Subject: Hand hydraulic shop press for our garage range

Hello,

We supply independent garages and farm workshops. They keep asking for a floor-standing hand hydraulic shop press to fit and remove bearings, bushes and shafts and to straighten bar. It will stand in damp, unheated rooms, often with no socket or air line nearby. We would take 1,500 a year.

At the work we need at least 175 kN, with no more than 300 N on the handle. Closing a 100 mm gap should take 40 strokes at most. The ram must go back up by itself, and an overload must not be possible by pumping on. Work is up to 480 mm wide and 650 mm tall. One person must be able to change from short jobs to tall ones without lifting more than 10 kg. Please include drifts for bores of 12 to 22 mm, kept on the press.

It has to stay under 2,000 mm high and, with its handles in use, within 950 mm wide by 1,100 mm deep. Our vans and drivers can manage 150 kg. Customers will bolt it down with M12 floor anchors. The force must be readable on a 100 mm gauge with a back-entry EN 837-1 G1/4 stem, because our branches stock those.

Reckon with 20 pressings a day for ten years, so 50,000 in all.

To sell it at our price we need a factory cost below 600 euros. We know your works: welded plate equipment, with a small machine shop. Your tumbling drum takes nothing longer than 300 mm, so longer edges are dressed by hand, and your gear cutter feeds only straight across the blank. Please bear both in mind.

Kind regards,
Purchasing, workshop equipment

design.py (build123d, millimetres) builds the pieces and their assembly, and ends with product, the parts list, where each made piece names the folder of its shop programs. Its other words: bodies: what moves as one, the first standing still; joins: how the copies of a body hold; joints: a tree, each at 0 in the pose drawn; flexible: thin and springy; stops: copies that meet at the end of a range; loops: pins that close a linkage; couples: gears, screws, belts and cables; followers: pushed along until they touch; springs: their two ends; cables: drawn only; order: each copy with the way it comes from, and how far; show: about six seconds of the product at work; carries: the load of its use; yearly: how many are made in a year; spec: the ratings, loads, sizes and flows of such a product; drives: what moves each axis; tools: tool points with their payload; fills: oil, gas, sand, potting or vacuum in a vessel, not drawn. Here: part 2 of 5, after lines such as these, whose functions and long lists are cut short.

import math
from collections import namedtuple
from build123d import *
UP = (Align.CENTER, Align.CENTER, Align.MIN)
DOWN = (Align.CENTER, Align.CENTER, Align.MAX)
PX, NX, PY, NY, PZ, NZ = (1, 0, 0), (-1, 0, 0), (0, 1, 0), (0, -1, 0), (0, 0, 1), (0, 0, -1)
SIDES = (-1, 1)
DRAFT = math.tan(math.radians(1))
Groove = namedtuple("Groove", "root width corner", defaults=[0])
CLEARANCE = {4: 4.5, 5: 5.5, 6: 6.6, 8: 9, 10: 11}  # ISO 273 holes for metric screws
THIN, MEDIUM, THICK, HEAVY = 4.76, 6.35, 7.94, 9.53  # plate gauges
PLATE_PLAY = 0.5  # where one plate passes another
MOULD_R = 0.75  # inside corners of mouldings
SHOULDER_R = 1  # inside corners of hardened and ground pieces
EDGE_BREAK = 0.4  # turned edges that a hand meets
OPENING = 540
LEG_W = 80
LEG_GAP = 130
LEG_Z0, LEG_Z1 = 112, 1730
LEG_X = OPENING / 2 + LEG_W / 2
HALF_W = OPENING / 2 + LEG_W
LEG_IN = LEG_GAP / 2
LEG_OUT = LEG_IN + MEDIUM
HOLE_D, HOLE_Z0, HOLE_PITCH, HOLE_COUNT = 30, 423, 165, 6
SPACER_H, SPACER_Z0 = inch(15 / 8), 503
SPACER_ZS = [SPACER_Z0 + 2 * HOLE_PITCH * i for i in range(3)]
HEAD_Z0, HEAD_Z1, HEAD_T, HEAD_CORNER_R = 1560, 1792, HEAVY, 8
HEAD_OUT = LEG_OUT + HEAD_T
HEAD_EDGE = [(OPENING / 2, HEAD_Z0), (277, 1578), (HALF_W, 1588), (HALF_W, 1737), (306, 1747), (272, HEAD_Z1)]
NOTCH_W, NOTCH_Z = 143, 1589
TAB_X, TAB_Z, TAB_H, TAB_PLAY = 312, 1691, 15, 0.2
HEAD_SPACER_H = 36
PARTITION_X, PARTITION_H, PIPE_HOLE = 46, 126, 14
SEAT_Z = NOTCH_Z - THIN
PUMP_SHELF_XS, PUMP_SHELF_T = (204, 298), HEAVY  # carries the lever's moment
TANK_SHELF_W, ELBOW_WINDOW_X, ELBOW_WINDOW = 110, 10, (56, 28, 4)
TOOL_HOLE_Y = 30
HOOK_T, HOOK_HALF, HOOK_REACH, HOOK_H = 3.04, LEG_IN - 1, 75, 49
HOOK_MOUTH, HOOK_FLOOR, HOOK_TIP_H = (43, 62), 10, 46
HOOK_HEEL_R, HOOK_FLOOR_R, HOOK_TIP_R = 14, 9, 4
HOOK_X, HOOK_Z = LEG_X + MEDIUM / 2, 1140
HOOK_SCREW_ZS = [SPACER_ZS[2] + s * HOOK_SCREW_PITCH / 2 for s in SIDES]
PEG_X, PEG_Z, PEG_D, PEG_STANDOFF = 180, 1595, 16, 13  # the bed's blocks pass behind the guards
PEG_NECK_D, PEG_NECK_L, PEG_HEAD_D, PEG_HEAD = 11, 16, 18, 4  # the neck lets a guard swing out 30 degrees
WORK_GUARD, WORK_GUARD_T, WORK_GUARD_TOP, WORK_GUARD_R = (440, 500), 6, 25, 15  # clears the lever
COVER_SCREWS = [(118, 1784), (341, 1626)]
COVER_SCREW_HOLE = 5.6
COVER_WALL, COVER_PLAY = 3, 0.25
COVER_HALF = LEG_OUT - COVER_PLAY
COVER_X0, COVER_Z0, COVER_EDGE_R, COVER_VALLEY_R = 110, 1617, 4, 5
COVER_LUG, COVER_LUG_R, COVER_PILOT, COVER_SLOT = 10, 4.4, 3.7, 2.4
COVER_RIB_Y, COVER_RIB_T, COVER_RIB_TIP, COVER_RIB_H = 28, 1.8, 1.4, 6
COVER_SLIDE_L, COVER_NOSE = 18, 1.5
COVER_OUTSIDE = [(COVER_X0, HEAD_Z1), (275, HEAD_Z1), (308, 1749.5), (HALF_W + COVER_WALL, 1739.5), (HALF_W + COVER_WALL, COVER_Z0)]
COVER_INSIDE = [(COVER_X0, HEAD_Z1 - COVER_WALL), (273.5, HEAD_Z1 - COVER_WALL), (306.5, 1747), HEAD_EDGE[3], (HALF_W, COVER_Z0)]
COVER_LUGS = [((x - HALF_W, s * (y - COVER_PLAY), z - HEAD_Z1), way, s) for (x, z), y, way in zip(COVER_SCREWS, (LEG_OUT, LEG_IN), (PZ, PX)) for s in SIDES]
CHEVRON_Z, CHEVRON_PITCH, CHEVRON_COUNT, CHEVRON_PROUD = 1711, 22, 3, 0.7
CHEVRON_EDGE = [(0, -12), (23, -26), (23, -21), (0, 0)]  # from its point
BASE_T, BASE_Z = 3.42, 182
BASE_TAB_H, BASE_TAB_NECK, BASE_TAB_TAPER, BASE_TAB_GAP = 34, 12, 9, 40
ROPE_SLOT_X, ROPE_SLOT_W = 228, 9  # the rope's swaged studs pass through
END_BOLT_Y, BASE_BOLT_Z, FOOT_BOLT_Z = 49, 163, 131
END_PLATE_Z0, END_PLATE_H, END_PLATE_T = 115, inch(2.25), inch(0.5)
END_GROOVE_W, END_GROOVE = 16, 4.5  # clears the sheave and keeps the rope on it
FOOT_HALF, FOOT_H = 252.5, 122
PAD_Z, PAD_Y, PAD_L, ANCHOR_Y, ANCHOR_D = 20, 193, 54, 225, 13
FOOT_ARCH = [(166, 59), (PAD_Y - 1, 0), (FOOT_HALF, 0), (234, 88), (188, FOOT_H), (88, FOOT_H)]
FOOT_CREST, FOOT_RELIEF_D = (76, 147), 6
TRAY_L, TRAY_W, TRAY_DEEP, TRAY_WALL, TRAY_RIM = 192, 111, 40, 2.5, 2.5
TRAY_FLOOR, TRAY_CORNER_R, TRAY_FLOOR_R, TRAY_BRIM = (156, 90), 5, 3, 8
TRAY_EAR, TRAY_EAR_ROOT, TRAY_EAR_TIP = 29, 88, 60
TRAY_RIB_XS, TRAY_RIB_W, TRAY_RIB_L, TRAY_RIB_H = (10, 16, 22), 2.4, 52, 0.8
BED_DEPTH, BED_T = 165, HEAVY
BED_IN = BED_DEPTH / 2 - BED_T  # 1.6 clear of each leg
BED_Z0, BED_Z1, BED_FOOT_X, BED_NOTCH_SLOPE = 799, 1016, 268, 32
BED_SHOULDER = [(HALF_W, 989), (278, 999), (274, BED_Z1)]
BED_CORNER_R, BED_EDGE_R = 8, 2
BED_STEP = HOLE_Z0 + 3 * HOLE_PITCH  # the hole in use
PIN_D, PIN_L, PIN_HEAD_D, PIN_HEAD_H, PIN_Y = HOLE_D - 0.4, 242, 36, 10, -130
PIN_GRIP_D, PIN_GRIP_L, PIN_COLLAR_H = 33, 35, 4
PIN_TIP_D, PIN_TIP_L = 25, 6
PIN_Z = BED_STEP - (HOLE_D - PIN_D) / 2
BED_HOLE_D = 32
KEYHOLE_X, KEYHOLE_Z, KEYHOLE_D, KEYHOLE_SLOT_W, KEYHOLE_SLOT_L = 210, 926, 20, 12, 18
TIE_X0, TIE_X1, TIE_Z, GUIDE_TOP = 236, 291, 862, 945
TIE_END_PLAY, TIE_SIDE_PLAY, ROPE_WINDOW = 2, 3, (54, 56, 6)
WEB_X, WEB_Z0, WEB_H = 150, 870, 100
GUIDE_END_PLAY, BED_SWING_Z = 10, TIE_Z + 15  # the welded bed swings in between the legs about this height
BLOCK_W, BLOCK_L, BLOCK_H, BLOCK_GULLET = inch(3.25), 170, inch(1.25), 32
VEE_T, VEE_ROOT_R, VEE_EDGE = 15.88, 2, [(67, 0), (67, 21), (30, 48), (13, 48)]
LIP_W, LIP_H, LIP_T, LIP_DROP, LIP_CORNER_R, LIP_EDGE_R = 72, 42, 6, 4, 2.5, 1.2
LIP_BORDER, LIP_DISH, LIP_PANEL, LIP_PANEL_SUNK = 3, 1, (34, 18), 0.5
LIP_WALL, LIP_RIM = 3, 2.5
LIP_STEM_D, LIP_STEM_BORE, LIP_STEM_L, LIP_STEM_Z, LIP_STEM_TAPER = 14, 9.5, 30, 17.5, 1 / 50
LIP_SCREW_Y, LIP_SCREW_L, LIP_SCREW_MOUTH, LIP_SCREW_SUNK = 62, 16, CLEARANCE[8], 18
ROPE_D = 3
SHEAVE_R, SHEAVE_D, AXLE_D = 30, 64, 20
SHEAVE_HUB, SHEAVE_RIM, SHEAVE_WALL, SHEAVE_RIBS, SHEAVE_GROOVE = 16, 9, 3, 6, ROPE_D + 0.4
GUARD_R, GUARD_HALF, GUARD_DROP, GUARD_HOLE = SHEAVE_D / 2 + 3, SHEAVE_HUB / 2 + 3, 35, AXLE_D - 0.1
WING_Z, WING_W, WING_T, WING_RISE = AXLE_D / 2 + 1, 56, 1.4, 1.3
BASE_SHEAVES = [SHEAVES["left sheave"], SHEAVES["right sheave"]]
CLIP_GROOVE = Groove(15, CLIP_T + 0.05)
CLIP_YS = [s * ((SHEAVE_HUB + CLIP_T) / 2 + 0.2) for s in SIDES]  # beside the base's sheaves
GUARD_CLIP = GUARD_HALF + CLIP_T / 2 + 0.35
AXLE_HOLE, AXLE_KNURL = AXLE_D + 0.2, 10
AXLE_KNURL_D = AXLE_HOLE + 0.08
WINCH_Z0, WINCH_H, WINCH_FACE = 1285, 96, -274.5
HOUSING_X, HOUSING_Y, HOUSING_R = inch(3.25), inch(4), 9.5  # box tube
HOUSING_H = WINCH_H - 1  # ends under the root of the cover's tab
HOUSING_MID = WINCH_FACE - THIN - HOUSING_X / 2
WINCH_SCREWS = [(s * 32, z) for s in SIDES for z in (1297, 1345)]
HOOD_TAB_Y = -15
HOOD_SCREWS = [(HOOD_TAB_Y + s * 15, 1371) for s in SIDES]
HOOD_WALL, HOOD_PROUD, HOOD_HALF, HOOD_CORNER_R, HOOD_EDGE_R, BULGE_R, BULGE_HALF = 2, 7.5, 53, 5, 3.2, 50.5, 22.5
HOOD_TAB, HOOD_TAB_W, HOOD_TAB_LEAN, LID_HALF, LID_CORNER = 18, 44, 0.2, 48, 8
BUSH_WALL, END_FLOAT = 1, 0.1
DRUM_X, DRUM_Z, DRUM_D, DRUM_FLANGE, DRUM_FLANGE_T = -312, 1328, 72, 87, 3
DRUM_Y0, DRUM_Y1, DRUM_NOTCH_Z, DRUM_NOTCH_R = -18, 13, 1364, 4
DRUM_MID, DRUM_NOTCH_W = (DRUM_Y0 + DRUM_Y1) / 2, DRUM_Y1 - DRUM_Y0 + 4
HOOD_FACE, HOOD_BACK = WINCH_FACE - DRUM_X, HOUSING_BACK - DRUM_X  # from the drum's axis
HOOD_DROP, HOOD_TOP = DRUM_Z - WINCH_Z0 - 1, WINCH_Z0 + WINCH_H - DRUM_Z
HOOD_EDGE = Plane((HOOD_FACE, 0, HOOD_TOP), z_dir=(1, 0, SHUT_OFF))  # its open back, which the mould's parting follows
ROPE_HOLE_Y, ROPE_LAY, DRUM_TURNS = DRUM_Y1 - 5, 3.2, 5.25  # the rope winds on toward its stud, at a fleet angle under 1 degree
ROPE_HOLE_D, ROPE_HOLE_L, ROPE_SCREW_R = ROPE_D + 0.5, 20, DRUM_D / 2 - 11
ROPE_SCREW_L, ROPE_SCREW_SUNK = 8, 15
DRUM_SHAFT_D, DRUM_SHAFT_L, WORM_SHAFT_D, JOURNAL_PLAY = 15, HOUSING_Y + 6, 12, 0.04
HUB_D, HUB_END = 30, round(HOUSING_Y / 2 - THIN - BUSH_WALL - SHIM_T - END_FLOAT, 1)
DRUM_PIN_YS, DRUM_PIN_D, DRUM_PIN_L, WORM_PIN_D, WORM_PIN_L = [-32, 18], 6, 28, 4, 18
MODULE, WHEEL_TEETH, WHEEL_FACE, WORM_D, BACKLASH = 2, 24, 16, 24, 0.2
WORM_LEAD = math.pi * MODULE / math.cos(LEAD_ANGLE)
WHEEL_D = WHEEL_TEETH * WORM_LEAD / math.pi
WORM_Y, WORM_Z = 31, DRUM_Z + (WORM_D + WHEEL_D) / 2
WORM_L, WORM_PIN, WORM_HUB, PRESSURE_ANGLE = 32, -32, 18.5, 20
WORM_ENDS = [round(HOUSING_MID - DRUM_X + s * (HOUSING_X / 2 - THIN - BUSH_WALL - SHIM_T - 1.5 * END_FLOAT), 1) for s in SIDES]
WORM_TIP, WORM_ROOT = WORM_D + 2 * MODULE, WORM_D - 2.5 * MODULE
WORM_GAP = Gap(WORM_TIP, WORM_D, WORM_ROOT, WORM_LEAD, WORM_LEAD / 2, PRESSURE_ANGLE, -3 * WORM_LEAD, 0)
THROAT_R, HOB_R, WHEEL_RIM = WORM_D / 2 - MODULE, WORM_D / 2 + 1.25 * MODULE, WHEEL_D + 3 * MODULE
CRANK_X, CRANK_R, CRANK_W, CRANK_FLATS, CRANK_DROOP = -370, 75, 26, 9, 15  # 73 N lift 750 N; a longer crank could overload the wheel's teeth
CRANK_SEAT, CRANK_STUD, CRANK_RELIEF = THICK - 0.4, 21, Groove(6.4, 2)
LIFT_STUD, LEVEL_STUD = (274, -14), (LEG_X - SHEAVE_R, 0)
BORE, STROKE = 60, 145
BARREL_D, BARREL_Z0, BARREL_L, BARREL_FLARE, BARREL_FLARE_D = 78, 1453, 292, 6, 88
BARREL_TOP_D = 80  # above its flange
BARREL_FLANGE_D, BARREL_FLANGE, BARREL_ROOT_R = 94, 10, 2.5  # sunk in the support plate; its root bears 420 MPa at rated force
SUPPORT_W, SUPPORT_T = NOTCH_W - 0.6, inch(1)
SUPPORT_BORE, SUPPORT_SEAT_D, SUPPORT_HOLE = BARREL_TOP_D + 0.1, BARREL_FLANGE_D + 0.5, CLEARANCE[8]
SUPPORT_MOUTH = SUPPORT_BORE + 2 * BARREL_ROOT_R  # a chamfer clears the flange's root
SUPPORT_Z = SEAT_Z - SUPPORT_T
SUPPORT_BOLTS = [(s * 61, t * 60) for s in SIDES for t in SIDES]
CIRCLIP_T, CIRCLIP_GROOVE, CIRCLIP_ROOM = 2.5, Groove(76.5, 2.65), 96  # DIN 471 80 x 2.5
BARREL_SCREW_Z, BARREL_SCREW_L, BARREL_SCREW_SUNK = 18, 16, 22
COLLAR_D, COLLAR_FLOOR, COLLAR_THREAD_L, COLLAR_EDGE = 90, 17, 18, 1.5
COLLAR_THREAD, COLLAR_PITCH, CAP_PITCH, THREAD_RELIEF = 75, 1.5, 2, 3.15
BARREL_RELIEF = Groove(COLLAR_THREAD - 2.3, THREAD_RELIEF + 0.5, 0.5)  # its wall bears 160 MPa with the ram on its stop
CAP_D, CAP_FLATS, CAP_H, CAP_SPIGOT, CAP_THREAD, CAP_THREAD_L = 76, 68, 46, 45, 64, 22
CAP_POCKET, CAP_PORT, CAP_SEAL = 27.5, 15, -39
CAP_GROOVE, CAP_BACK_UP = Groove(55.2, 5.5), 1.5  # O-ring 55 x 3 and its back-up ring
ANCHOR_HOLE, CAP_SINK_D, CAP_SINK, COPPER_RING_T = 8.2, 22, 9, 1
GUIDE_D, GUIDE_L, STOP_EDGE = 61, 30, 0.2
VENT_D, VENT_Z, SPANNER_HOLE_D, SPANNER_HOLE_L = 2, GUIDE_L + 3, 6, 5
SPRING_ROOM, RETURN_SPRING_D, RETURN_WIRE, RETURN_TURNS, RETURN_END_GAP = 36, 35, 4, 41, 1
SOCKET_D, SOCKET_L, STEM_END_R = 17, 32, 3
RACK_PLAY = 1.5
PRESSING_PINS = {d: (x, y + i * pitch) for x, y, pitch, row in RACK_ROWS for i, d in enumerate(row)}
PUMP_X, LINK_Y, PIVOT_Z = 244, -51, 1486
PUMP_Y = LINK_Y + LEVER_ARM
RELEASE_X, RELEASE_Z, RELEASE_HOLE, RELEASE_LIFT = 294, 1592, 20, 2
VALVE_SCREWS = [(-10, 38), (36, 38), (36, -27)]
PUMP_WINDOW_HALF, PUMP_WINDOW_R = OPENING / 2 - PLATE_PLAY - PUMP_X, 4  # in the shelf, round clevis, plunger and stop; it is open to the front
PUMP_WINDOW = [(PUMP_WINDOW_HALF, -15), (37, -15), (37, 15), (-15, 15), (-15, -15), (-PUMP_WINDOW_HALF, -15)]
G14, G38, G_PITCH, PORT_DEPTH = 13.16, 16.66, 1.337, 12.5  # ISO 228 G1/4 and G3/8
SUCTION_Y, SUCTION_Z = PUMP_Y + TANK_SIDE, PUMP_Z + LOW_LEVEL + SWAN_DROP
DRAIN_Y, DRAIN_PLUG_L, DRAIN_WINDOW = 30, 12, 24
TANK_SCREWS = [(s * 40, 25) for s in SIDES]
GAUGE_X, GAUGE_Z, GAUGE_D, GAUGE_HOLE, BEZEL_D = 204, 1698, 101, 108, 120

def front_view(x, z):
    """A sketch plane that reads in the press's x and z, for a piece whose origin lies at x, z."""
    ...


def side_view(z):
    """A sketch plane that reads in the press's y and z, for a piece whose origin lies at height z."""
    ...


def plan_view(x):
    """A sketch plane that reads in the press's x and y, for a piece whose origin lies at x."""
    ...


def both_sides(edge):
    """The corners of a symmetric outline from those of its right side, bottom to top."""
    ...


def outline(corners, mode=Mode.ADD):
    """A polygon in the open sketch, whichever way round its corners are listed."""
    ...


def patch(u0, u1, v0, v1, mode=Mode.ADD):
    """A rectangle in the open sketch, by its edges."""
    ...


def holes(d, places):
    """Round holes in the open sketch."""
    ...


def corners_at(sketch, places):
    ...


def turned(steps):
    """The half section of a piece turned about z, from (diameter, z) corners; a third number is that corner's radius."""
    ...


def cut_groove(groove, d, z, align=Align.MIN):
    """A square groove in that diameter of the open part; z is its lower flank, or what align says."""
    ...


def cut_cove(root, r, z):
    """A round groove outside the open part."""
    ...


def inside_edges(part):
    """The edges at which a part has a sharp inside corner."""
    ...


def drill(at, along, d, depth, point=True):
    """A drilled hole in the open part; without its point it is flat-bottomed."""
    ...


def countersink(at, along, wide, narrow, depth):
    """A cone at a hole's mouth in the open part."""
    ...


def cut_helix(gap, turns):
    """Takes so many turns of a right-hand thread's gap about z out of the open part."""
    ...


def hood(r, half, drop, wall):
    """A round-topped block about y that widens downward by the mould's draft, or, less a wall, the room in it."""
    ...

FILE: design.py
def head_plate(front):
    with BuildPart() as plate:
        with BuildSketch(front_view(0, HEAD_Z0)) as face:
            outline(both_sides([(NOTCH_W / 2, NOTCH_Z), (NOTCH_W / 2, HEAD_Z0), *HEAD_EDGE]))
            fillet(corners_at(face, both_sides([HEAD_EDGE[1], HEAD_EDGE[4]])), HEAD_CORNER_R)
            holes(COVER_SCREW_HOLE, both_sides(COVER_SCREWS))
            with Locations((-TAB_X, TAB_Z), (TAB_X, TAB_Z)):
                Rectangle(THICK + TAB_PLAY, TAB_H + TAB_PLAY, mode=Mode.SUBTRACT)
            if front:
                holes(GAUGE_HOLE, [(GAUGE_X, GAUGE_Z)])
                with Locations((RELEASE_X, RELEASE_Z - RELEASE_HOLE / 2)):  # a notch round the release
                    SlotCenterToCenter(RELEASE_HOLE, RELEASE_HOLE, rotation=90, mode=Mode.SUBTRACT)
        extrude(amount=HEAD_T / 2, both=True)
    return plate.part


def make_front_head_plate():
    return head_plate(True)


def make_rear_head_plate():
    return head_plate(False)


def make_head_spacer():
    with BuildPart() as spacer:
        with BuildSketch(Plane.YZ):
            Rectangle(LEG_GAP, HEAD_SPACER_H)
            Rectangle(2 * HEAD_OUT, TAB_H)  # tabs through leg and head plate
        extrude(amount=THICK / 2, both=True)
    return spacer.part


def make_leg_spacer():
    with BuildPart() as spacer:
        Box(MEDIUM, LEG_GAP, SPACER_H)
    return spacer.part


def make_hook_spacer():
    with BuildPart() as spacer:
        with BuildSketch(Plane.YZ):
            Rectangle(LEG_GAP, SPACER_H)
            holes(6, [(0, z - SPACER_ZS[2]) for z in HOOK_SCREW_ZS])  # M6
        extrude(amount=MEDIUM / 2, both=True)
    return spacer.part


def make_partition():
    """Carries the cylinder's thrust from the seat plate into the head plates."""
    with BuildPart() as plate:
        with BuildSketch(side_view(NOTCH_Z)):
            patch(-LEG_OUT, LEG_OUT, NOTCH_Z, NOTCH_Z + PARTITION_H)
            holes(PIPE_HOLE, [(SUCTION_Y, SUCTION_Z)])
        extrude(amount=THICK / 2, both=True)
    return plate.part


def make_seat_plate():
    with BuildPart() as plate:
        with BuildSketch():
            Rectangle(SUPPORT_W, 2 * HEAD_OUT)
            holes(CIRCLIP_ROOM, [(0, 0)])
            holes(SUPPORT_HOLE, SUPPORT_BOLTS)
        extrude(amount=THIN)
    return plate.part


def make_pump_shelf():
    window = [(PUMP_X + x, PUMP_Y + y) for x, y in PUMP_WINDOW]
    with BuildPart() as shelf:
        with BuildSketch(plan_view(PUMP_X)) as face:
            patch(PUMP_SHELF_XS[0], OPENING / 2 - PLATE_PLAY, -LEG_OUT, LEG_OUT)
            patch(*PUMP_SHELF_XS, -LEG_IN, LEG_IN)
            outline([*window, *((PUMP_X + s * PUMP_WINDOW_HALF, -HEAD_OUT) for s in SIDES)], Mode.SUBTRACT)
            fillet(corners_at(face, window), PUMP_WINDOW_R)
            holes(CLEARANCE[8], [(PUMP_X + x, PUMP_Y + y) for x, y in VALVE_SCREWS])
        extrude(amount=PUMP_SHELF_T)
    return shelf.part


def make_tank_shelf():
    with BuildPart() as shelf:
        with BuildSketch():
            Rectangle(TANK_SHELF_W, 2 * LEG_OUT)
            with Locations((ELBOW_WINDOW_X, SUCTION_Y)):
                RectangleRounded(*ELBOW_WINDOW, mode=Mode.SUBTRACT)
            holes(CLEARANCE[6], TANK_SCREWS)
            holes(DRAIN_WINDOW, [(0, DRAIN_Y)])
        extrude(amount=-THIN)
    return shelf.part


def make_pin_rack():
    with BuildPart() as rack:
        with BuildSketch(plan_view(LEG_X)):
            patch(OPENING / 2, HALF_W, -LEG_IN, LEG_IN)
            for d, place in PRESSING_PINS.items():
                holes(d + RACK_PLAY, [place])
        extrude(amount=THIN)
    return rack.part


def make_tool_shelf():
    with BuildPart() as shelf:
        with BuildSketch():
            Rectangle(LEG_W, LEG_GAP)
            holes(SOCKET_D + 1, [(0, s * TOOL_HOLE_Y) for s in SIDES])  # for the saddle's stem
        extrude(amount=THIN)
    return shelf.part


def make_winch_plate():
    with BuildPart() as plate:
        with BuildSketch(side_view(WINCH_Z0)):
            patch(-LEG_IN, LEG_IN, WINCH_Z0, WINCH_Z0 + WINCH_H)
            with Locations((DRUM_MID, WINCH_Z0)):
                RectangleRounded(DRUM_NOTCH_W, 2 * (DRUM_NOTCH_Z - WINCH_Z0), DRUM_NOTCH_R, mode=Mode.SUBTRACT)
            holes(CLEARANCE[5], WINCH_SCREWS)
            holes(WORM_SHAFT_D + 4 * BUSH_WALL, [(WORM_Y, WORM_Z)])
        extrude(amount=-THIN)
    return plate.part


def make_end_plate():
    with BuildPart() as plate:
        with BuildSketch(side_view(END_PLATE_Z0)):
            patch(-LEG_IN, LEG_IN, END_PLATE_Z0, END_PLATE_Z0 + END_PLATE_H)
            holes(8, both_sides([(END_BOLT_Y, BASE_BOLT_Z)]))  # M8
            holes(10, both_sides([(END_BOLT_Y, FOOT_BOLT_Z)]))  # M10
        extrude(amount=-END_PLATE_T)
        with BuildSketch():
            with Locations((-END_PLATE_T, 0)):
                Rectangle(2 * END_GROOVE, END_GROOVE_W)
        extrude(amount=END_PLATE_H, mode=Mode.SUBTRACT)
    return plate.part


def channel(plane, inside, depth, t):
    """A folded U that is open downward: its back's outer face lies at 0, and it is bent at one thickness."""
    with BuildSketch(plane, mode=Mode.PRIVATE) as section:
        outline(both_sides([(inside, -t), (inside, -depth), (inside + t, -depth), (inside + t, 0)]))
        fillet(corners_at(section, both_sides([(inside + t, 0)])), 2 * t)
        fillet(corners_at(section, both_sides([(inside, -t)])), t)
    return section.sketch


def make_base_channel():
    tongue = LEG_IN - PLATE_PLAY
    with BuildPart() as base:
        extrude(channel(Plane.XZ, HALF_W, BASE_TAB_H, BASE_T), amount=tongue, both=True)  # top and end tabs
        with BuildSketch(Plane.YZ):
            outline(both_sides([(ROPE_SLOT_W / 2, -BASE_TAB_NECK), (BASE_TAB_GAP / 2, -BASE_TAB_H), (tongue - BASE_TAB_TAPER, -BASE_TAB_H), (tongue, -BASE_TAB_NECK), (tongue, 0)]))
        extrude(amount=HALF_W + BASE_T, both=True, mode=Mode.INTERSECT)
        extrude(channel(Plane.YZ, LEG_OUT, BASE_Z - LEG_Z0, BASE_T), amount=OPENING / 2 - PLATE_PLAY, both=True)
        with BuildSketch(Plane.YZ):  # the flanges run on outside the legs
            for s in SIDES:
                patch(s * LEG_OUT, s * (LEG_OUT + BASE_T), LEG_Z0 - BASE_Z, -2 * BASE_T)
        extrude(amount=HALF_W, both=True)
        with BuildSketch():
            RectangleRounded(TRAY_L + 2 * TRAY_WALL - PLATE_PLAY, TRAY_W + 2 * TRAY_WALL + PLATE_PLAY, TRAY_CORNER_R + TRAY_WALL)
            with Locations((-HALF_W, 0), (HALF_W, 0)):
                SlotOverall(2 * (HALF_W - ROPE_SLOT_X), ROPE_SLOT_W)
        extrude(amount=-BASE_TAB_H, mode=Mode.SUBTRACT)
        with BuildSketch(front_view(0, BASE_Z)):
            with Locations(*BASE_SHEAVES):
                Circle(AXLE_HOLE / 2)
        extrude(amount=LEG_GAP, both=True, mode=Mode.SUBTRACT)
        for s in SIDES:
            drill((-HALF_W - BASE_T, s * END_BOLT_Y, BASE_BOLT_Z - BASE_Z), PX, CLEARANCE[8], 2 * (HALF_W + BASE_T))
    return base.part


def make_outer_foot_plate():
    with BuildPart() as plate:
        with BuildSketch(Plane.YZ):
            outline(both_sides([*FOOT_ARCH, FOOT_CREST]))
            holes(CLEARANCE[10], both_sides([(END_BOLT_Y, FOOT_BOLT_Z)]))
        extrude(amount=BASE_T / 2, both=True)
    return plate.part


def make_inner_foot_plate():
    clear = LEG_OUT + BASE_T + 2 * PLATE_PLAY
    with BuildPart() as plate:
        with BuildSketch(Plane.YZ):
            outline(both_sides([*FOOT_ARCH[:-1], (clear, FOOT_H), (clear, LEG_Z0)]))
            holes(FOOT_RELIEF_D, both_sides([(clear, LEG_Z0)]))
        extrude(amount=BASE_T / 2, both=True)
    return plate.part


def make_foot_deck():
    with BuildPart() as deck:  # the legs stand on it
        Box(LEG_W, 2 * (LEG_OUT + BASE_T), THIN, align=DOWN)
    return deck.part


def make_foot_pad():
    """Measured from its bend; its inner edge is folded down to the floor."""
    drop = PAD_Z - PLATE_PLAY
    with BuildPart() as pad:
        with BuildSketch(Plane.YZ) as section:
            outline([(0, 0), (0, -drop), (BASE_T, -drop), (BASE_T, -BASE_T), (PAD_L, -BASE_T), (PAD_L, 0)])
            fillet(corners_at(section, [(0, 0)]), 2 * BASE_T)
            fillet(corners_at(section, [(BASE_T, -BASE_T)]), BASE_T)
        extrude(amount=LEG_W / 2, both=True)
        drill((0, ANCHOR_Y - PAD_Y, 0), NZ, ANCHOR_D, BASE_T)  # for an M12 floor anchor
    return pad.part


def make_hook():
    """Holds the lever when it is taken off."""
    near, far = HOOK_MOUTH
    tip, floor = [(HOOK_REACH, HOOK_TIP_H), (far, HOOK_TIP_H)], [(far, HOOK_FLOOR), (near, HOOK_FLOOR)]
    with BuildPart() as hook:
        extrude(channel(Plane((0, 0, 0), PY, PZ), HOOK_HALF - HOOK_T, HOOK_REACH, HOOK_T), amount=HOOK_H, dir=PZ)
        with BuildSketch(Plane.XZ) as arm:
            outline([(0, 0), (HOOK_REACH, 0), *tip, *floor, (near, HOOK_H), (0, HOOK_H)])
            fillet(corners_at(arm, [(HOOK_REACH, 0)]), HOOK_HEEL_R)
            fillet(corners_at(arm, floor), HOOK_FLOOR_R)
            fillet(corners_at(arm, [*tip, (near, HOOK_H)]), HOOK_TIP_R)
        extrude(amount=HOOK_HALF, both=True, mode=Mode.INTERSECT)
        for z in HOOK_SCREW_ZS:
            drill((0, 0, z - HOOK_Z), PX, CLEARANCE[6], HOOK_T)
    return hook.part


def make_guard_peg():
    """Measured from the head plate's face."""
    neck = PEG_STANDOFF + PEG_NECK_L
    with BuildPart() as peg:
        revolve(turned([(0, 0), (PEG_D, 0), (PEG_D, PEG_STANDOFF), (PEG_NECK_D, PEG_STANDOFF), (PEG_NECK_D, neck),
                        (PEG_HEAD_D, neck), (PEG_HEAD_D, neck + PEG_HEAD, 2), (0, neck + PEG_HEAD)]), Axis.Z)
    return peg.part


def make_work_guard():
    """Measured from its pegs' height, on its inner face; it is lifted until the pegs' heads pass its keyholes."""
    seat = (PEG_NECK_D - KEYHOLE_SLOT_W) / 2
    with BuildPart() as guard:
        with BuildSketch(Plane.XZ):
            with Locations((0, WORK_GUARD_TOP)):
                RectangleRounded(*WORK_GUARD, WORK_GUARD_R, align=(Align.CENTER, Align.MAX))
            holes(KEYHOLE_D, both_sides([(PEG_X, seat - KEYHOLE_SLOT_L)]))
            with Locations(*both_sides([(PEG_X, seat - KEYHOLE_SLOT_L / 2)])):
                SlotCenterToCenter(KEYHOLE_SLOT_L, KEYHOLE_SLOT_W, rotation=90, mode=Mode.SUBTRACT)
        extrude(amount=WORK_GUARD_T)
    return guard.part


def tray_form(wall):
    """The room in the tray, or, with its wall, the outer form."""
    with BuildPart(mode=Mode.PRIVATE) as form:
        with BuildSketch(Plane.XY.offset(TRAY_RIM - TRAY_DEEP - wall)):
            RectangleRounded(TRAY_FLOOR[0] + 1.5 * wall, TRAY_FLOOR[1] + 1.5 * wall, TRAY_CORNER_R + wall)
        with BuildSketch(Plane.XY.offset(TRAY_RIM)):
            RectangleRounded(TRAY_L + 2 * wall, TRAY_W + 2 * wall, TRAY_CORNER_R + wall)
        loft(ruled=True)
        fillet(form.edges().group_by(Axis.Z)[0], TRAY_FLOOR_R + wall)
    return form.part


def make_tray():
    root, tip = TRAY_L / 2 + TRAY_BRIM, TRAY_L / 2 + TRAY_EAR
    ears = both_sides([(root, -TRAY_EAR_ROOT / 2), (tip, -TRAY_EAR_TIP / 2), (tip, TRAY_EAR_TIP / 2), (root, TRAY_EAR_ROOT / 2)])
    with BuildPart() as tray:
        with BuildSketch() as rim:
            RectangleRounded(TRAY_L + 2 * TRAY_BRIM, TRAY_W + 2 * TRAY_BRIM, TRAY_BRIM)
            outline(ears)
            fillet(corners_at(rim, ears), TRAY_BRIM)
        extrude(amount=TRAY_RIM)
        with BuildSketch(Plane.XY.offset(TRAY_RIM)):  # ribs for the fingers
            with Locations(*[(s * (TRAY_L / 2 + x), 0) for s in SIDES for x in TRAY_RIB_XS]):
                SlotOverall(TRAY_RIB_L, TRAY_RIB_W, rotation=90)
        extrude(amount=TRAY_RIB_H, taper=20)
        add(tray_form(TRAY_WALL))
        fillet(inside_edges(tray.part), MOULD_R)
        add(tray_form(0), mode=Mode.SUBTRACT)
    return tray.part


def lug_end(at, side):
    """The plane of a boss's inner end, which leans by the core's draft."""
    return Plane(Vector(at) - Vector(0, side * COVER_LUG, 0), z_dir=(DRAFT, side, DRAFT))


def cover_lug(at, way, side):
    """A loop for a tapping screw, whose two legs run that way to the wall; a slide forms it from the cover's side."""
    x, y, z = at
    wall, length = -COVER_WALL - z if way == PZ else -x, COVER_LUG + 0.5
    with BuildPart(mode=Mode.PRIVATE) as lug:
        for rise in (0, length):
            lean = 0.6 * DRAFT * rise
            with BuildSketch(Plane((x, y + side * (rise - length), z), way, (0, side, 0))):
                Circle(COVER_LUG_R - lean)
                Rectangle(wall + 1, 2 * (COVER_LUG_R - lean), align=(Align.MIN, Align.CENTER))
        loft(ruled=True)
        with BuildSketch(Plane(at, way, (0, -side, 0))):
            Circle(COVER_PILOT / 2 + lean)
            SlotCenterPoint(((wall - COVER_SLOT / 2 - 0.3) / 2, 0), (0, 0), COVER_SLOT)
        extrude(amount=length, taper=0.6, mode=Mode.SUBTRACT)
        split(bisect_by=lug_end(at, side), keep=Keep.TOP)
    return lug.part


def make_head_cover():
    """Moulded along the diagonal between its top and its side."""
    view, root = front_view(HALF_W, HEAD_Z1), (COVER_RIB_T / 2, 0)
    with BuildPart() as cover:
        for s in SIDES:  # ribs
            with BuildLine(view.offset(s * COVER_RIB_Y)) as path:
                Polyline(*COVER_INSIDE)
            with BuildSketch(Plane(path.line @ 0, PY, PX)) as rib:
                outline(both_sides([(COVER_RIB_TIP / 2, -COVER_RIB_H), root, (COVER_RIB_T, 0), (COVER_RIB_T, 1)]))
                fillet(corners_at(rib, both_sides([root])), MOULD_R)
            sweep(path=path.line, transition=Transition.RIGHT)
        with BuildSketch(view) as skin:
            outline([*COVER_OUTSIDE, *reversed(COVER_INSIDE)])
            fillet(corners_at(skin, COVER_OUTSIDE[2:3]), COVER_VALLEY_R)
            fillet(corners_at(skin, COVER_OUTSIDE[1::2]), COVER_EDGE_R)
            fillet(corners_at(skin, COVER_INSIDE[1::2]), COVER_EDGE_R - COVER_WALL)
            chamfer(corners_at(skin, COVER_OUTSIDE[:1]), COVER_NOSE)
        extrude(amount=COVER_HALF, both=True)
        with BuildSketch(Plane.XY.offset(COVER_Z0 - HEAD_Z1)):  # draft for the slides
            for s in SIDES:
                outline([(0, s * (COVER_HALF - COVER_SLIDE_L)), (DRAFT * COVER_SLIDE_L, s * COVER_HALF), (0, s * COVER_HALF)])
        extrude(amount=2 * COVER_SLIDE_L, mode=Mode.SUBTRACT)
        with BuildSketch(Plane((COVER_X0 - HALF_W, 0, -COVER_WALL), PY, PX)):
            for s in SIDES:
                outline([(s * (COVER_HALF - COVER_SLIDE_L), 0), (s * COVER_HALF, DRAFT * COVER_SLIDE_L), (s * COVER_HALF, 0)])
        extrude(amount=2 * COVER_SLIDE_L, mode=Mode.SUBTRACT)
        add([cover_lug(*place) for place in COVER_LUGS])
        with BuildSketch(side_view(HEAD_Z1).offset(COVER_WALL)):
            with Locations(*[(0, CHEVRON_Z - i * CHEVRON_PITCH) for i in range(CHEVRON_COUNT)]):
                outline(both_sides(CHEVRON_EDGE))
        extrude(amount=CHEVRON_PROUD, taper=48)
    return cover.part


# ================================================================ bed, pins and blocks
def make_bed_plate():
    rest = BED_STEP - HOLE_PITCH / 2  # the notches rest on the pins for half steps
    r, slope = HOLE_D / 2, math.radians(BED_NOTCH_SLOPE)
    tangent = (LEG_X - r * math.cos(slope), rest + r * math.sin(slope))
    with BuildPart() as plate:
        with BuildSketch(front_view(0, BED_Z1)) as face:
            outline(both_sides([(BED_FOOT_X, BED_Z0), tangent, (LEG_X, rest), (HALF_W, rest), *BED_SHOULDER]))
            holes(HOLE_D, both_sides([(LEG_X, rest)]))
            fillet(corners_at(face, both_sides(BED_SHOULDER[1:2])), BED_CORNER_R)
            fillet(corners_at(face, both_sides([(HALF_W, rest), *BED_SHOULDER[::2]])), BED_EDGE_R)
            holes(BED_HOLE_D, both_sides([(LEG_X, PIN_Z - (BED_HOLE_D - PIN_D) / 2)]))
            holes(KEYHOLE_D, both_sides([(KEYHOLE_X, KEYHOLE_Z)]))
            with Locations(*both_sides([(KEYHOLE_X, KEYHOLE_Z - KEYHOLE_SLOT_L / 2)])):
                SlotCenterToCenter(KEYHOLE_SLOT_L, KEYHOLE_SLOT_W, rotation=90, mode=Mode.SUBTRACT)
        extrude(amount=BED_T / 2, both=True)
    return plate.part


def make_bed_web():
    """Keeps the bed plates from twisting sideways under the work."""
    with BuildPart() as web:
        Box(THIN, 2 * BED_IN, WEB_H, align=UP)
    return web.part


def cross_plate(end_play):
    """Spans the bed plates; its shoulders run along the legs' edges and its tongue lies between the legs."""
    with BuildSketch(plan_view(TIE_X0), mode=Mode.PRIVATE) as face:
        patch(TIE_X0, OPENING / 2 - end_play, -BED_IN, BED_IN)
        patch(TIE_X0, TIE_X1, TIE_SIDE_PLAY - LEG_IN, LEG_IN - TIE_SIDE_PLAY)
    return face.sketch


def make_bed_tie():
    with BuildPart() as tie:  # anchors the ropes
        extrude(cross_plate(TIE_END_PLAY), amount=MEDIUM)
        for x, y in (LEVEL_STUD, LIFT_STUD, (LIFT_STUD[0], -LIFT_STUD[1])):
            drill((x - TIE_X0, y, 0), PZ, CLEARANCE[6], MEDIUM)
    return tie.part


def make_bed_guide():
    with BuildPart() as guide:
        extrude(cross_plate(GUIDE_END_PLAY), amount=MEDIUM)
        with BuildSketch(plan_view(TIE_X0)):
            with Locations((TIE_X1, 0)):
                RectangleRounded(*ROPE_WINDOW)
        extrude(amount=MEDIUM, mode=Mode.SUBTRACT)
    return guide.part


def make_bed_pin():
    """The collar behind its knurled grip stops it on the bed plate."""
    collar = PIN_GRIP_L - PIN_COLLAR_H
    with BuildPart() as pin:
        revolve(turned([(0, -PIN_HEAD_H), (PIN_HEAD_D, -PIN_HEAD_H, 2 * SHOULDER_R), (PIN_HEAD_D, 0), (PIN_GRIP_D, 0, SHOULDER_R),
                        (PIN_GRIP_D, collar, SHOULDER_R), (PIN_HEAD_D, collar), (PIN_HEAD_D, PIN_GRIP_L),
                        (PIN_D, PIN_GRIP_L), (PIN_D, PIN_L - PIN_TIP_L), (PIN_TIP_D, PIN_L), (0, PIN_L)]), Axis.Z)
        cut_cove(PIN_D - 2 * SHOULDER_R, SHOULDER_R, PIN_GRIP_L + SHOULDER_R)
    return pin.part


def make_block():
    with BuildPart() as block:
        with BuildSketch():
            Rectangle(BLOCK_W, BLOCK_L)
            holes(BLOCK_GULLET, [(-BLOCK_W / 2, 0)])  # a shaft drops through between the pair
        extrude(amount=BLOCK_H)
        for s in SIDES:
            drill((0, s * BLOCK_L / 2, LIP_STEM_Z), (0, -s, 0), LIP_STEM_D, LIP_STEM_L + 2)
            drill((BLOCK_W / 2, s * LIP_SCREW_Y, LIP_STEM_Z), NX, 8, BLOCK_W / 2, point=False)  # M8
            drill((BLOCK_W / 2, s * LIP_SCREW_Y, LIP_STEM_Z), NX, LIP_SCREW_MOUTH, LIP_SCREW_SUNK)
    return block.part


def make_vee():
    notch, top = VEE_EDGE[-1]
    with BuildPart() as vee:
        with BuildSketch(Plane.YZ) as face:
            outline(both_sides([*VEE_EDGE, (0, top - notch)]))
            fillet(corners_at(face, [(0, top - notch)]), VEE_ROOT_R)
        extrude(amount=VEE_T / 2, both=True)
    return vee.part


def lip_dish(z, depth, border):
    """The shallow pyramid by which the lip's face sinks from its border to its panel."""
    with BuildPart(mode=Mode.PRIVATE) as dish:
        with BuildSketch(Plane((0, -LIP_DROP, z))):
            Rectangle(LIP_W - 2 * border, LIP_H - 2 * border)
        with BuildSketch(Plane((0, -LIP_DROP, z - depth))):
            Rectangle(*(size + 2 * border - 2 for size in LIP_PANEL))
        loft(ruled=True)
    return dish.part


def make_block_lip():
    """Measured from its stem, on the block's end."""
    back, floor = Plane((0, -LIP_DROP, 0)), LIP_T - LIP_DISH - LIP_PANEL_SUNK - LIP_WALL
    root, tip = (LIP_STEM_D - 0.1 + LIP_STEM_TAPER * z for z in (floor, 1 - LIP_STEM_L))
    with BuildPart() as lip:
        with BuildSketch(back):
            RectangleRounded(LIP_W, LIP_H, LIP_CORNER_R)
        extrude(amount=LIP_T, taper=1.5)
        fillet(lip.edges().group_by(Axis.Z)[-1], LIP_EDGE_R)
        with BuildSketch(back):  # cored from behind
            RectangleRounded(LIP_W - 2 * LIP_RIM, LIP_H - 2 * LIP_RIM, LIP_EDGE_R)
        extrude(amount=LIP_T - LIP_WALL, taper=1.5, mode=Mode.SUBTRACT)
        add(lip_dish(LIP_T - LIP_WALL, LIP_DISH + LIP_PANEL_SUNK, 2 * LIP_BORDER))
        revolve(turned([(LIP_STEM_BORE, floor), (root, floor), (tip, 1 - LIP_STEM_L), (tip - 1, -LIP_STEM_L),
                        (LIP_STEM_BORE + LIP_STEM_TAPER * (floor + LIP_STEM_L), -LIP_STEM_L)]), Axis.Z)
        fillet(inside_edges(lip.part), MOULD_R)
        add(lip_dish(LIP_T, LIP_DISH, LIP_BORDER), mode=Mode.SUBTRACT)
        with BuildSketch(back.offset(LIP_T - LIP_DISH)):
            RectangleRounded(*LIP_PANEL, LIP_EDGE_R)
        extrude(amount=-LIP_PANEL_SUNK, mode=Mode.SUBTRACT)
        fillet(inside_edges(lip.part), 0.8 * LIP_PANEL_SUNK)
    return lip.part


# ================================================================ bed lift
def make_winch_housing():
    with BuildPart() as housing:
        with BuildSketch():
            RectangleRounded(HOUSING_X, HOUSING_Y, HOUSING_R)
            RectangleRounded(HOUSING_X - 2 * THIN, HOUSING_Y - 2 * THIN, HOUSING_R - THIN, mode=Mode.SUBTRACT)
        extrude(amount=HOUSING_H)
        with BuildSketch(side_view(WINCH_Z0)):
            with Locations((DRUM_MID, WINCH_Z0)):
                RectangleRounded(DRUM_NOTCH_W, 2 * (DRUM_NOTCH_Z - WINCH_Z0), DRUM_NOTCH_R)
            with Locations(*WINCH_SCREWS):
                Circle(2.5)  # M5
        extrude(amount=HOUSING_X, mode=Mode.SUBTRACT)
        for y, z in HOOD_SCREWS:
            drill((0, y, z - WINCH_Z0), NX, 4, HOUSING_X)  # M4
        drill((-HOUSING_X / 2, WORM_Y, WORM_Z - WINCH_Z0), PX, WORM_SHAFT_D + 2 * BUSH_WALL, HOUSING_X)  # H7 for the bushes
        drill((DRUM_X - HOUSING_MID, -HOUSING_Y / 2, DRUM_Z - WINCH_Z0), PY, DRUM_SHAFT_D + 2 * BUSH_WALL, HOUSING_Y)
    return housing.part

def make_drum():
    with BuildPart() as drum:
        revolve(turned([(DRUM_SHAFT_D, -HUB_END), (HUB_D, -HUB_END), (HUB_D, DRUM_Y0), (DRUM_FLANGE, DRUM_Y0), (DRUM_FLANGE, DRUM_Y1), (DRUM_SHAFT_D, DRUM_Y1)]), Axis.Z)
        cut_groove(Groove(DRUM_D, DRUM_Y1 - DRUM_Y0 - 2 * DRUM_FLANGE_T), DRUM_FLANGE, DRUM_MID, Align.CENTER)
        rims = drum.edges().filter_by(GeomType.CIRCLE).group_by(SortBy.RADIUS)
        chamfer([rims[1].sort_by(Axis.Z)[0], *rims[-1].sort_by(Axis.Z)[::3]], 0.5)
        drill((-HUB_D, 0, DRUM_PIN_YS[0]), PX, DRUM_PIN_D, 2 * HUB_D)
        drill((DRUM_D / 2, 0, ROPE_HOLE_Y), NX, ROPE_HOLE_D, ROPE_HOLE_L)  # takes the rope's end
        drill((ROPE_SCREW_R, 0, DRUM_Y0), PZ, 6, DRUM_Y1 - DRUM_Y0)  # M6, clamps it
        drill((ROPE_SCREW_R, 0, DRUM_Y0), PZ, CLEARANCE[6], ROPE_SCREW_SUNK)
    return drum.part


def make_drum_shaft():
    with BuildPart() as shaft:
        Cylinder((DRUM_SHAFT_D - JOURNAL_PLAY) / 2, DRUM_SHAFT_L)
        chamfer(shaft.edges().filter_by(GeomType.CIRCLE), 1)
        for z in DRUM_PIN_YS:
            drill((-HUB_D, 0, z), PX, DRUM_PIN_D, 2 * HUB_D)
    return shaft.part


def wheel_contact(r, z, side):
    """The point of the wheel's flank, z from its middle, that the worm's thread touches at radius r; the gap lies on +x."""
    slope, rise = math.tan(math.radians(PRESSURE_ANGLE)), WORM_LEAD / math.tau
    reach = math.sqrt(r**2 - z**2)
    along, deep = side * (WORM_LEAD / 4 + BACKLASH / 2 - (r - WORM_D / 2) * slope) + rise * math.asin(z / r), reach - WORM_D / 2
    off_pitch = deep / (side * slope * reach / r + rise * z / r**2)
    return Vector(WHEEL_D / 2 - deep, off_pitch).rotate(Axis.Z, math.degrees(2 * (along - off_pitch) / WHEEL_D))


def wheel_flank(z, side):
    """Points of a flank, from the root to just beyond the rim."""
    rim = HOB_R
    while wheel_contact(rim, z, side).length < WHEEL_RIM / 2 + 0.2:
        rim -= 0.005
    return [wheel_contact(HOB_R + (rim - HOB_R) * share, z, side) for share in (0, 0.4, 0.65, 0.85, 1)]


def wheel_gap():
    """The room between two of the wheel's teeth, as the worm's thread sweeps it; its root is round."""
    with BuildPart(mode=Mode.PRIVATE) as gap:
        for z in ((WHEEL_FACE + 1) * i / 6 for i in range(-3, 4)):
            with BuildSketch(Plane.XY.offset(z)):
                with BuildLine():
                    left, right = [Spline(*wheel_flank(z, s)) for s in SIDES]
                    SagittaArc(right @ 0, left @ 0, -0.38 * (right @ 0 - left @ 0).length)
                    SagittaArc(right @ 1, left @ 1, MODULE / 2)
                make_face()
        loft()
    return gap.part


def wheel_blank():
    """Its rim is hollowed to wrap round the worm."""
    with BuildPart(mode=Mode.PRIVATE) as blank:
        with Locations((0, 0, DRUM_Y1 - WORM_Y)):
            Cylinder(HUB_D / 2, HUB_END - DRUM_Y1, align=UP)
        Cylinder(WHEEL_RIM / 2, WHEEL_FACE)
        cut_cove(WHEEL_D + 2 * MODULE, THROAT_R, 0)
    return blank.part


def make_worm_wheel():
    """Throated: its teeth meet the worm along lines across their face."""
    gap = wheel_gap()
    with BuildPart() as wheel:
        add(wheel_blank())
        with PolarLocations(0, WHEEL_TEETH, 180 / WHEEL_TEETH):
            add(gap, mode=Mode.SUBTRACT)
        Cylinder(DRUM_SHAFT_D / 2, HOUSING_Y, mode=Mode.SUBTRACT)
        drill((-HUB_D, 0, DRUM_PIN_YS[1] - WORM_Y), PX, DRUM_PIN_D, 2 * HUB_D)
    return wheel.part


def worm_blank():
    with BuildPart(mode=Mode.PRIVATE) as blank:
        revolve(turned([(WORM_SHAFT_D, WORM_ENDS[0]), (WORM_HUB, WORM_ENDS[0]), (WORM_HUB, -WORM_L / 2), (WORM_TIP, 2 - WORM_L / 2), (WORM_TIP, WORM_L / 2 - 2),
                        (WORM_HUB, WORM_L / 2), (WORM_HUB, WORM_ENDS[1]), (WORM_SHAFT_D, WORM_ENDS[1])]), Axis.Z)
    return blank.part


def make_worm():
    with BuildPart() as worm:
        add(worm_blank())
        cut_helix(WORM_GAP, 6)
        drill((-WORM_TIP, 0, WORM_PIN), PX, WORM_PIN_D, 2 * WORM_TIP)
    return worm.part


def make_worm_shaft():
    """Measured from the shoulder that the crank arm bears on."""
    d, length = WORM_SHAFT_D - JOURNAL_PLAY, WINCH_FACE - THIN + 1 - CRANK_X
    with BuildPart() as shaft:
        revolve(turned([(0, -CRANK_STUD), (CRANK_RELIEF.root, -CRANK_STUD), (8, 0.8 - CRANK_STUD), (8, -CRANK_SEAT),  # M8
                        (d, -CRANK_SEAT), (d, length - 1), (d - 2, length), (0, length)]), Axis.Z)
        cut_groove(CRANK_RELIEF, 8, -CRANK_SEAT, Align.MAX)
        with BuildSketch():
            for s in SIDES:
                with Locations(Rot(0, 0, -CRANK_DROOP)):
                    patch(s * (CRANK_FLATS - 0.1) / 2, s * d, -d, d)
        extrude(amount=-CRANK_SEAT, mode=Mode.SUBTRACT)
        drill((-d, 0, DRUM_X + WORM_PIN - CRANK_X), PX, WORM_PIN_D, 2 * d)
    return shaft.part


def make_crank_arm():
    with BuildPart() as arm:
        with BuildSketch():
            with Locations((0, CRANK_R / 2)):
                SlotCenterToCenter(CRANK_R, CRANK_W, rotation=90)
            holes(8, [(0, CRANK_R)])  # M8
        extrude(amount=-THICK)
        with BuildSketch():
            Circle((WORM_SHAFT_D + 0.2) / 2)
            Rectangle(CRANK_FLATS, 2 * WORM_SHAFT_D, mode=Mode.INTERSECT)
        extrude(amount=-THICK, mode=Mode.SUBTRACT)
    return arm.part


def winch_hood(wall):
    """The hood's outer form, or, less its wall, the room in it."""
    with BuildPart(mode=Mode.PRIVATE) as form:
        with BuildSketch(Plane.XY.offset(-HOOD_DROP)):
            RectangleRounded(2 * (HOOD_FACE + HOOD_PROUD - wall), 2 * (HOOD_HALF - wall), HOOD_CORNER_R - wall)
        extrude(amount=HOOD_DROP + HOOD_TOP + HOOD_WALL - wall, taper=1)
        fillet(form.edges().group_by(Axis.Z)[-1], HOOD_EDGE_R - wall)
        add(hood(BULGE_R, BULGE_HALF, HOOD_DROP, wall))
        fillet(inside_edges(form.part), (HOOD_WALL + wall) / 2)
    return form.part


def winch_cover_moulding():
    """Measured from the drum's axis; it is drawn upward off its core."""
    root, back, top, tip = HOOD_BACK + 1.5 * HOOD_WALL, HOOD_BACK - HOOD_WALL, HOOD_TOP + HOOD_WALL, HOOD_TOP - HOOD_TAB
    with BuildPart() as cover:
        add(winch_hood(0))
        add(winch_hood(HOOD_WALL), mode=Mode.SUBTRACT)
        split(bisect_by=HOOD_EDGE, keep=Keep.TOP)
        with BuildSketch(Plane.XY.offset(HOOD_TOP)) as lid:  # over the worm
            patch(root, HOOD_FACE + 1, -LID_HALF, LID_HALF)
            fillet(lid.vertices().group_by(Axis.X)[0], LID_CORNER)
        extrude(amount=HOOD_WALL)
        with BuildSketch(Plane.XZ.offset(-HOOD_TAB_Y)) as tab:  # takes the screws
            outline([(root, top), (back + HOOD_TAB_LEAN, top), (back, tip), (HOOD_BACK - HOOD_TAB_LEAN, tip), (HOOD_BACK, HOOD_TOP), (root, HOOD_TOP)])
            fillet(corners_at(tab, [(back + HOOD_TAB_LEAN, top)]), HOOD_EDGE_R)
            fillet(corners_at(tab, [(HOOD_BACK, HOOD_TOP)]), HOOD_WALL / 2)
        extrude(amount=HOOD_TAB_W / 2, both=True)
        fillet(inside_edges(cover.part).group_by(Axis.X)[0], HOOD_WALL / 2)
    return cover.part


def make_winch_cover():
    with BuildPart() as cover:
        add(winch_cover_moulding())
        for y, z in HOOD_SCREWS:
            drill((HOOD_BACK, y, z - DRUM_Z), NX, CLEARANCE[4], HOOD_WALL)
    return cover.part


def make_sheave():
    bore = AXLE_D + 0.25
    hub, rim = bore + 2 * SHEAVE_WALL, 2 * SHEAVE_R - ROPE_D - 2 * SHEAVE_WALL
    half = [(bore, SHEAVE_HUB / 2), (hub, SHEAVE_HUB / 2), (hub + 0.4, SHEAVE_WALL / 2), (rim, SHEAVE_WALL / 2), (rim + 3, SHEAVE_RIM / 2), (SHEAVE_D, SHEAVE_RIM / 2)]
    with BuildPart() as sheave:
        revolve(turned([(d, s * z) for s in SIDES for d, z in half[::-s]]), Axis.Z)
        with BuildSketch():
            with PolarLocations((hub + rim + 2) / 4, SHEAVE_RIBS):
                Rectangle((rim - hub) / 2 + 3, 0.6 * SHEAVE_WALL)
        extrude(amount=SHEAVE_RIM / 2 - 0.5, both=True, taper=1)
        fillet(inside_edges(sheave.part), MOULD_R)
        with BuildSketch(Plane.XZ):
            with Locations((SHEAVE_R - ROPE_D / 2, 0)):
                SlotOverall(SHEAVE_RIM, SHEAVE_GROOVE, align=(Align.MIN, Align.CENTER))
        revolve(axis=Axis.Z, mode=Mode.SUBTRACT)
    return sheave.part


def axle(half, grooves):
    """Driven in flush; its knurled end holds it."""
    with BuildPart() as bar:
        revolve(turned([(0, -half), (AXLE_D - 2, -half), (AXLE_D, 1 - half), (AXLE_D, half - AXLE_KNURL), (AXLE_KNURL_D, half - AXLE_KNURL + 0.5),
                        (AXLE_KNURL_D, half - 1), (AXLE_D - 2, half), (0, half)]), Axis.Z)
        for z in grooves:
            cut_groove(CLIP_GROOVE, AXLE_D, z, Align.CENTER)
    return bar.part


def make_top_axle():
    return axle(LEG_OUT, [GUARD_CLIP])


def make_base_axle():
    return axle(LEG_OUT + BASE_T + 1, CLIP_YS)


def guard_hood(wall):
    return hood(GUARD_R, GUARD_HALF, GUARD_DROP, wall)


def make_sheave_guard():
    """Its wing lies over the axle and spaces it, and the sheave in it, off the front leg; a clip holds it behind."""
    reach = LEG_IN - PLATE_PLAY
    with BuildPart() as guard:
        add(guard_hood(0))
        with BuildSketch(Plane.YZ):
            outline([(0, WING_Z), (0, WING_Z + WING_T), (-reach, WING_Z + WING_RISE + WING_T), (-reach, WING_Z + WING_RISE)])
        extrude(amount=WING_W / 2, both=True)
        fillet(inside_edges(guard.part).filter_by(Axis.X), HOOD_WALL / 2)
        add(guard_hood(HOOD_WALL), mode=Mode.SUBTRACT)
        drill((0, -GUARD_R, 0), PY, GUARD_HOLE, 2 * GUARD_R)
    return guard.part


# ================================================================ cylinder
def make_barrel():
    shoulder, land, relief = SUPPORT_Z - BARREL_Z0, COLLAR_THREAD_L + 0.5, BARREL_L - CAP_THREAD_L - 3
    thrust = shoulder + BARREL_FLANGE
    with BuildPart() as barrel:
        revolve(turned([(GUIDE_D + 1, 0), (COLLAR_THREAD - 2, 0), (COLLAR_THREAD, 1), (COLLAR_THREAD, land),  # M75 x 1.5
                        (BARREL_D - 2 * EDGE_BREAK, land), (BARREL_D, land + EDGE_BREAK), (BARREL_D, shoulder - BARREL_FLARE), (BARREL_FLARE_D, shoulder - 1),
                        (BARREL_FLARE_D, shoulder), (BARREL_FLANGE_D - 2 * EDGE_BREAK, shoulder), (BARREL_FLANGE_D, shoulder + EDGE_BREAK),
                        (BARREL_FLANGE_D, thrust - 0.5), (BARREL_FLANGE_D - 1, thrust), (BARREL_TOP_D, thrust, BARREL_ROOT_R),
                        (BARREL_TOP_D, BARREL_L - 1), (BARREL_TOP_D - 2, BARREL_L), (CAP_THREAD, BARREL_L), (CAP_THREAD, relief),  # M64 x 2
                        (CAP_THREAD - CAP_PITCH, relief), (BORE, relief - 3), (BORE, GUIDE_L + 0.1), (GUIDE_D, GUIDE_L + 0.1), (GUIDE_D, 0.5)]), Axis.Z)
        cut_groove(BARREL_RELIEF, COLLAR_THREAD, land, Align.MAX)
        cut_groove(CIRCLIP_GROOVE, BARREL_TOP_D, SEAT_Z + CIRCLIP_T / 2 - BARREL_Z0, Align.CENTER)
        cut_groove(Groove(CAP_THREAD + 0.5, THREAD_RELIEF), CAP_THREAD, relief)
        drill((0, BARREL_D / 2, VENT_Z), NY, VENT_D, BARREL_D / 2)  # vents the room under the piston
    return barrel.part


def make_support_plate():
    with BuildPart() as plate:
        with BuildSketch():
            Rectangle(SUPPORT_W, 2 * HEAD_OUT)
            holes(SUPPORT_BORE, [(0, 0)])
            holes(SUPPORT_HOLE, SUPPORT_BOLTS)
        extrude(amount=SUPPORT_T)
        drill((0, 0, 0), PZ, SUPPORT_SEAT_D, BARREL_FLANGE, point=False)
        countersink((0, 0, BARREL_FLANGE), PZ, SUPPORT_MOUTH, SUPPORT_BORE, BARREL_ROOT_R)
        drill((0, HEAD_OUT, BARREL_SCREW_Z), NY, 8, HEAD_OUT)  # M8
        drill((0, HEAD_OUT, BARREL_SCREW_Z), NY, CLEARANCE[8], BARREL_SCREW_SUNK)
    return plate.part


def make_cylinder_cap():
    spigot = BORE - 0.08
    with BuildPart() as cap:
        revolve(turned([(0, CAP_POCKET), (SPRING_ROOM, CAP_POCKET), (SPRING_ROOM, -CAP_SPIGOT), (spigot - 2, -CAP_SPIGOT), (spigot, 2 - CAP_SPIGOT),
                        (spigot, -CAP_THREAD_L), (CAP_THREAD, 2 - CAP_THREAD_L), (CAP_THREAD, 0), (CAP_D, 0), (CAP_D, CAP_H - 2), (CAP_D - 4, CAP_H), (0, CAP_H)]), Axis.Z)
        cut_groove(CAP_GROOVE, spigot, CAP_SEAL)
        cut_groove(Groove(CAP_THREAD - 3, THREAD_RELIEF), CAP_THREAD, 0, Align.MAX)
        with BuildSketch():
            for s in SIDES:
                patch(s * CAP_FLATS / 2, s * CAP_D, -CAP_D, CAP_D)
        extrude(amount=CAP_H, mode=Mode.SUBTRACT)
        drill((CAP_FLATS / 2, 0, CAP_PORT), NX, G14, PORT_DEPTH, point=False)  # G1/4
        drill((CAP_FLATS / 2, 0, CAP_PORT), NX, 11.8, CAP_FLATS / 2)
        drill((0, 0, CAP_H), NZ, CAP_SINK_D, CAP_SINK, point=False)
        drill((0, 0, CAP_H), NZ, ANCHOR_HOLE, CAP_H)
    return cap.part
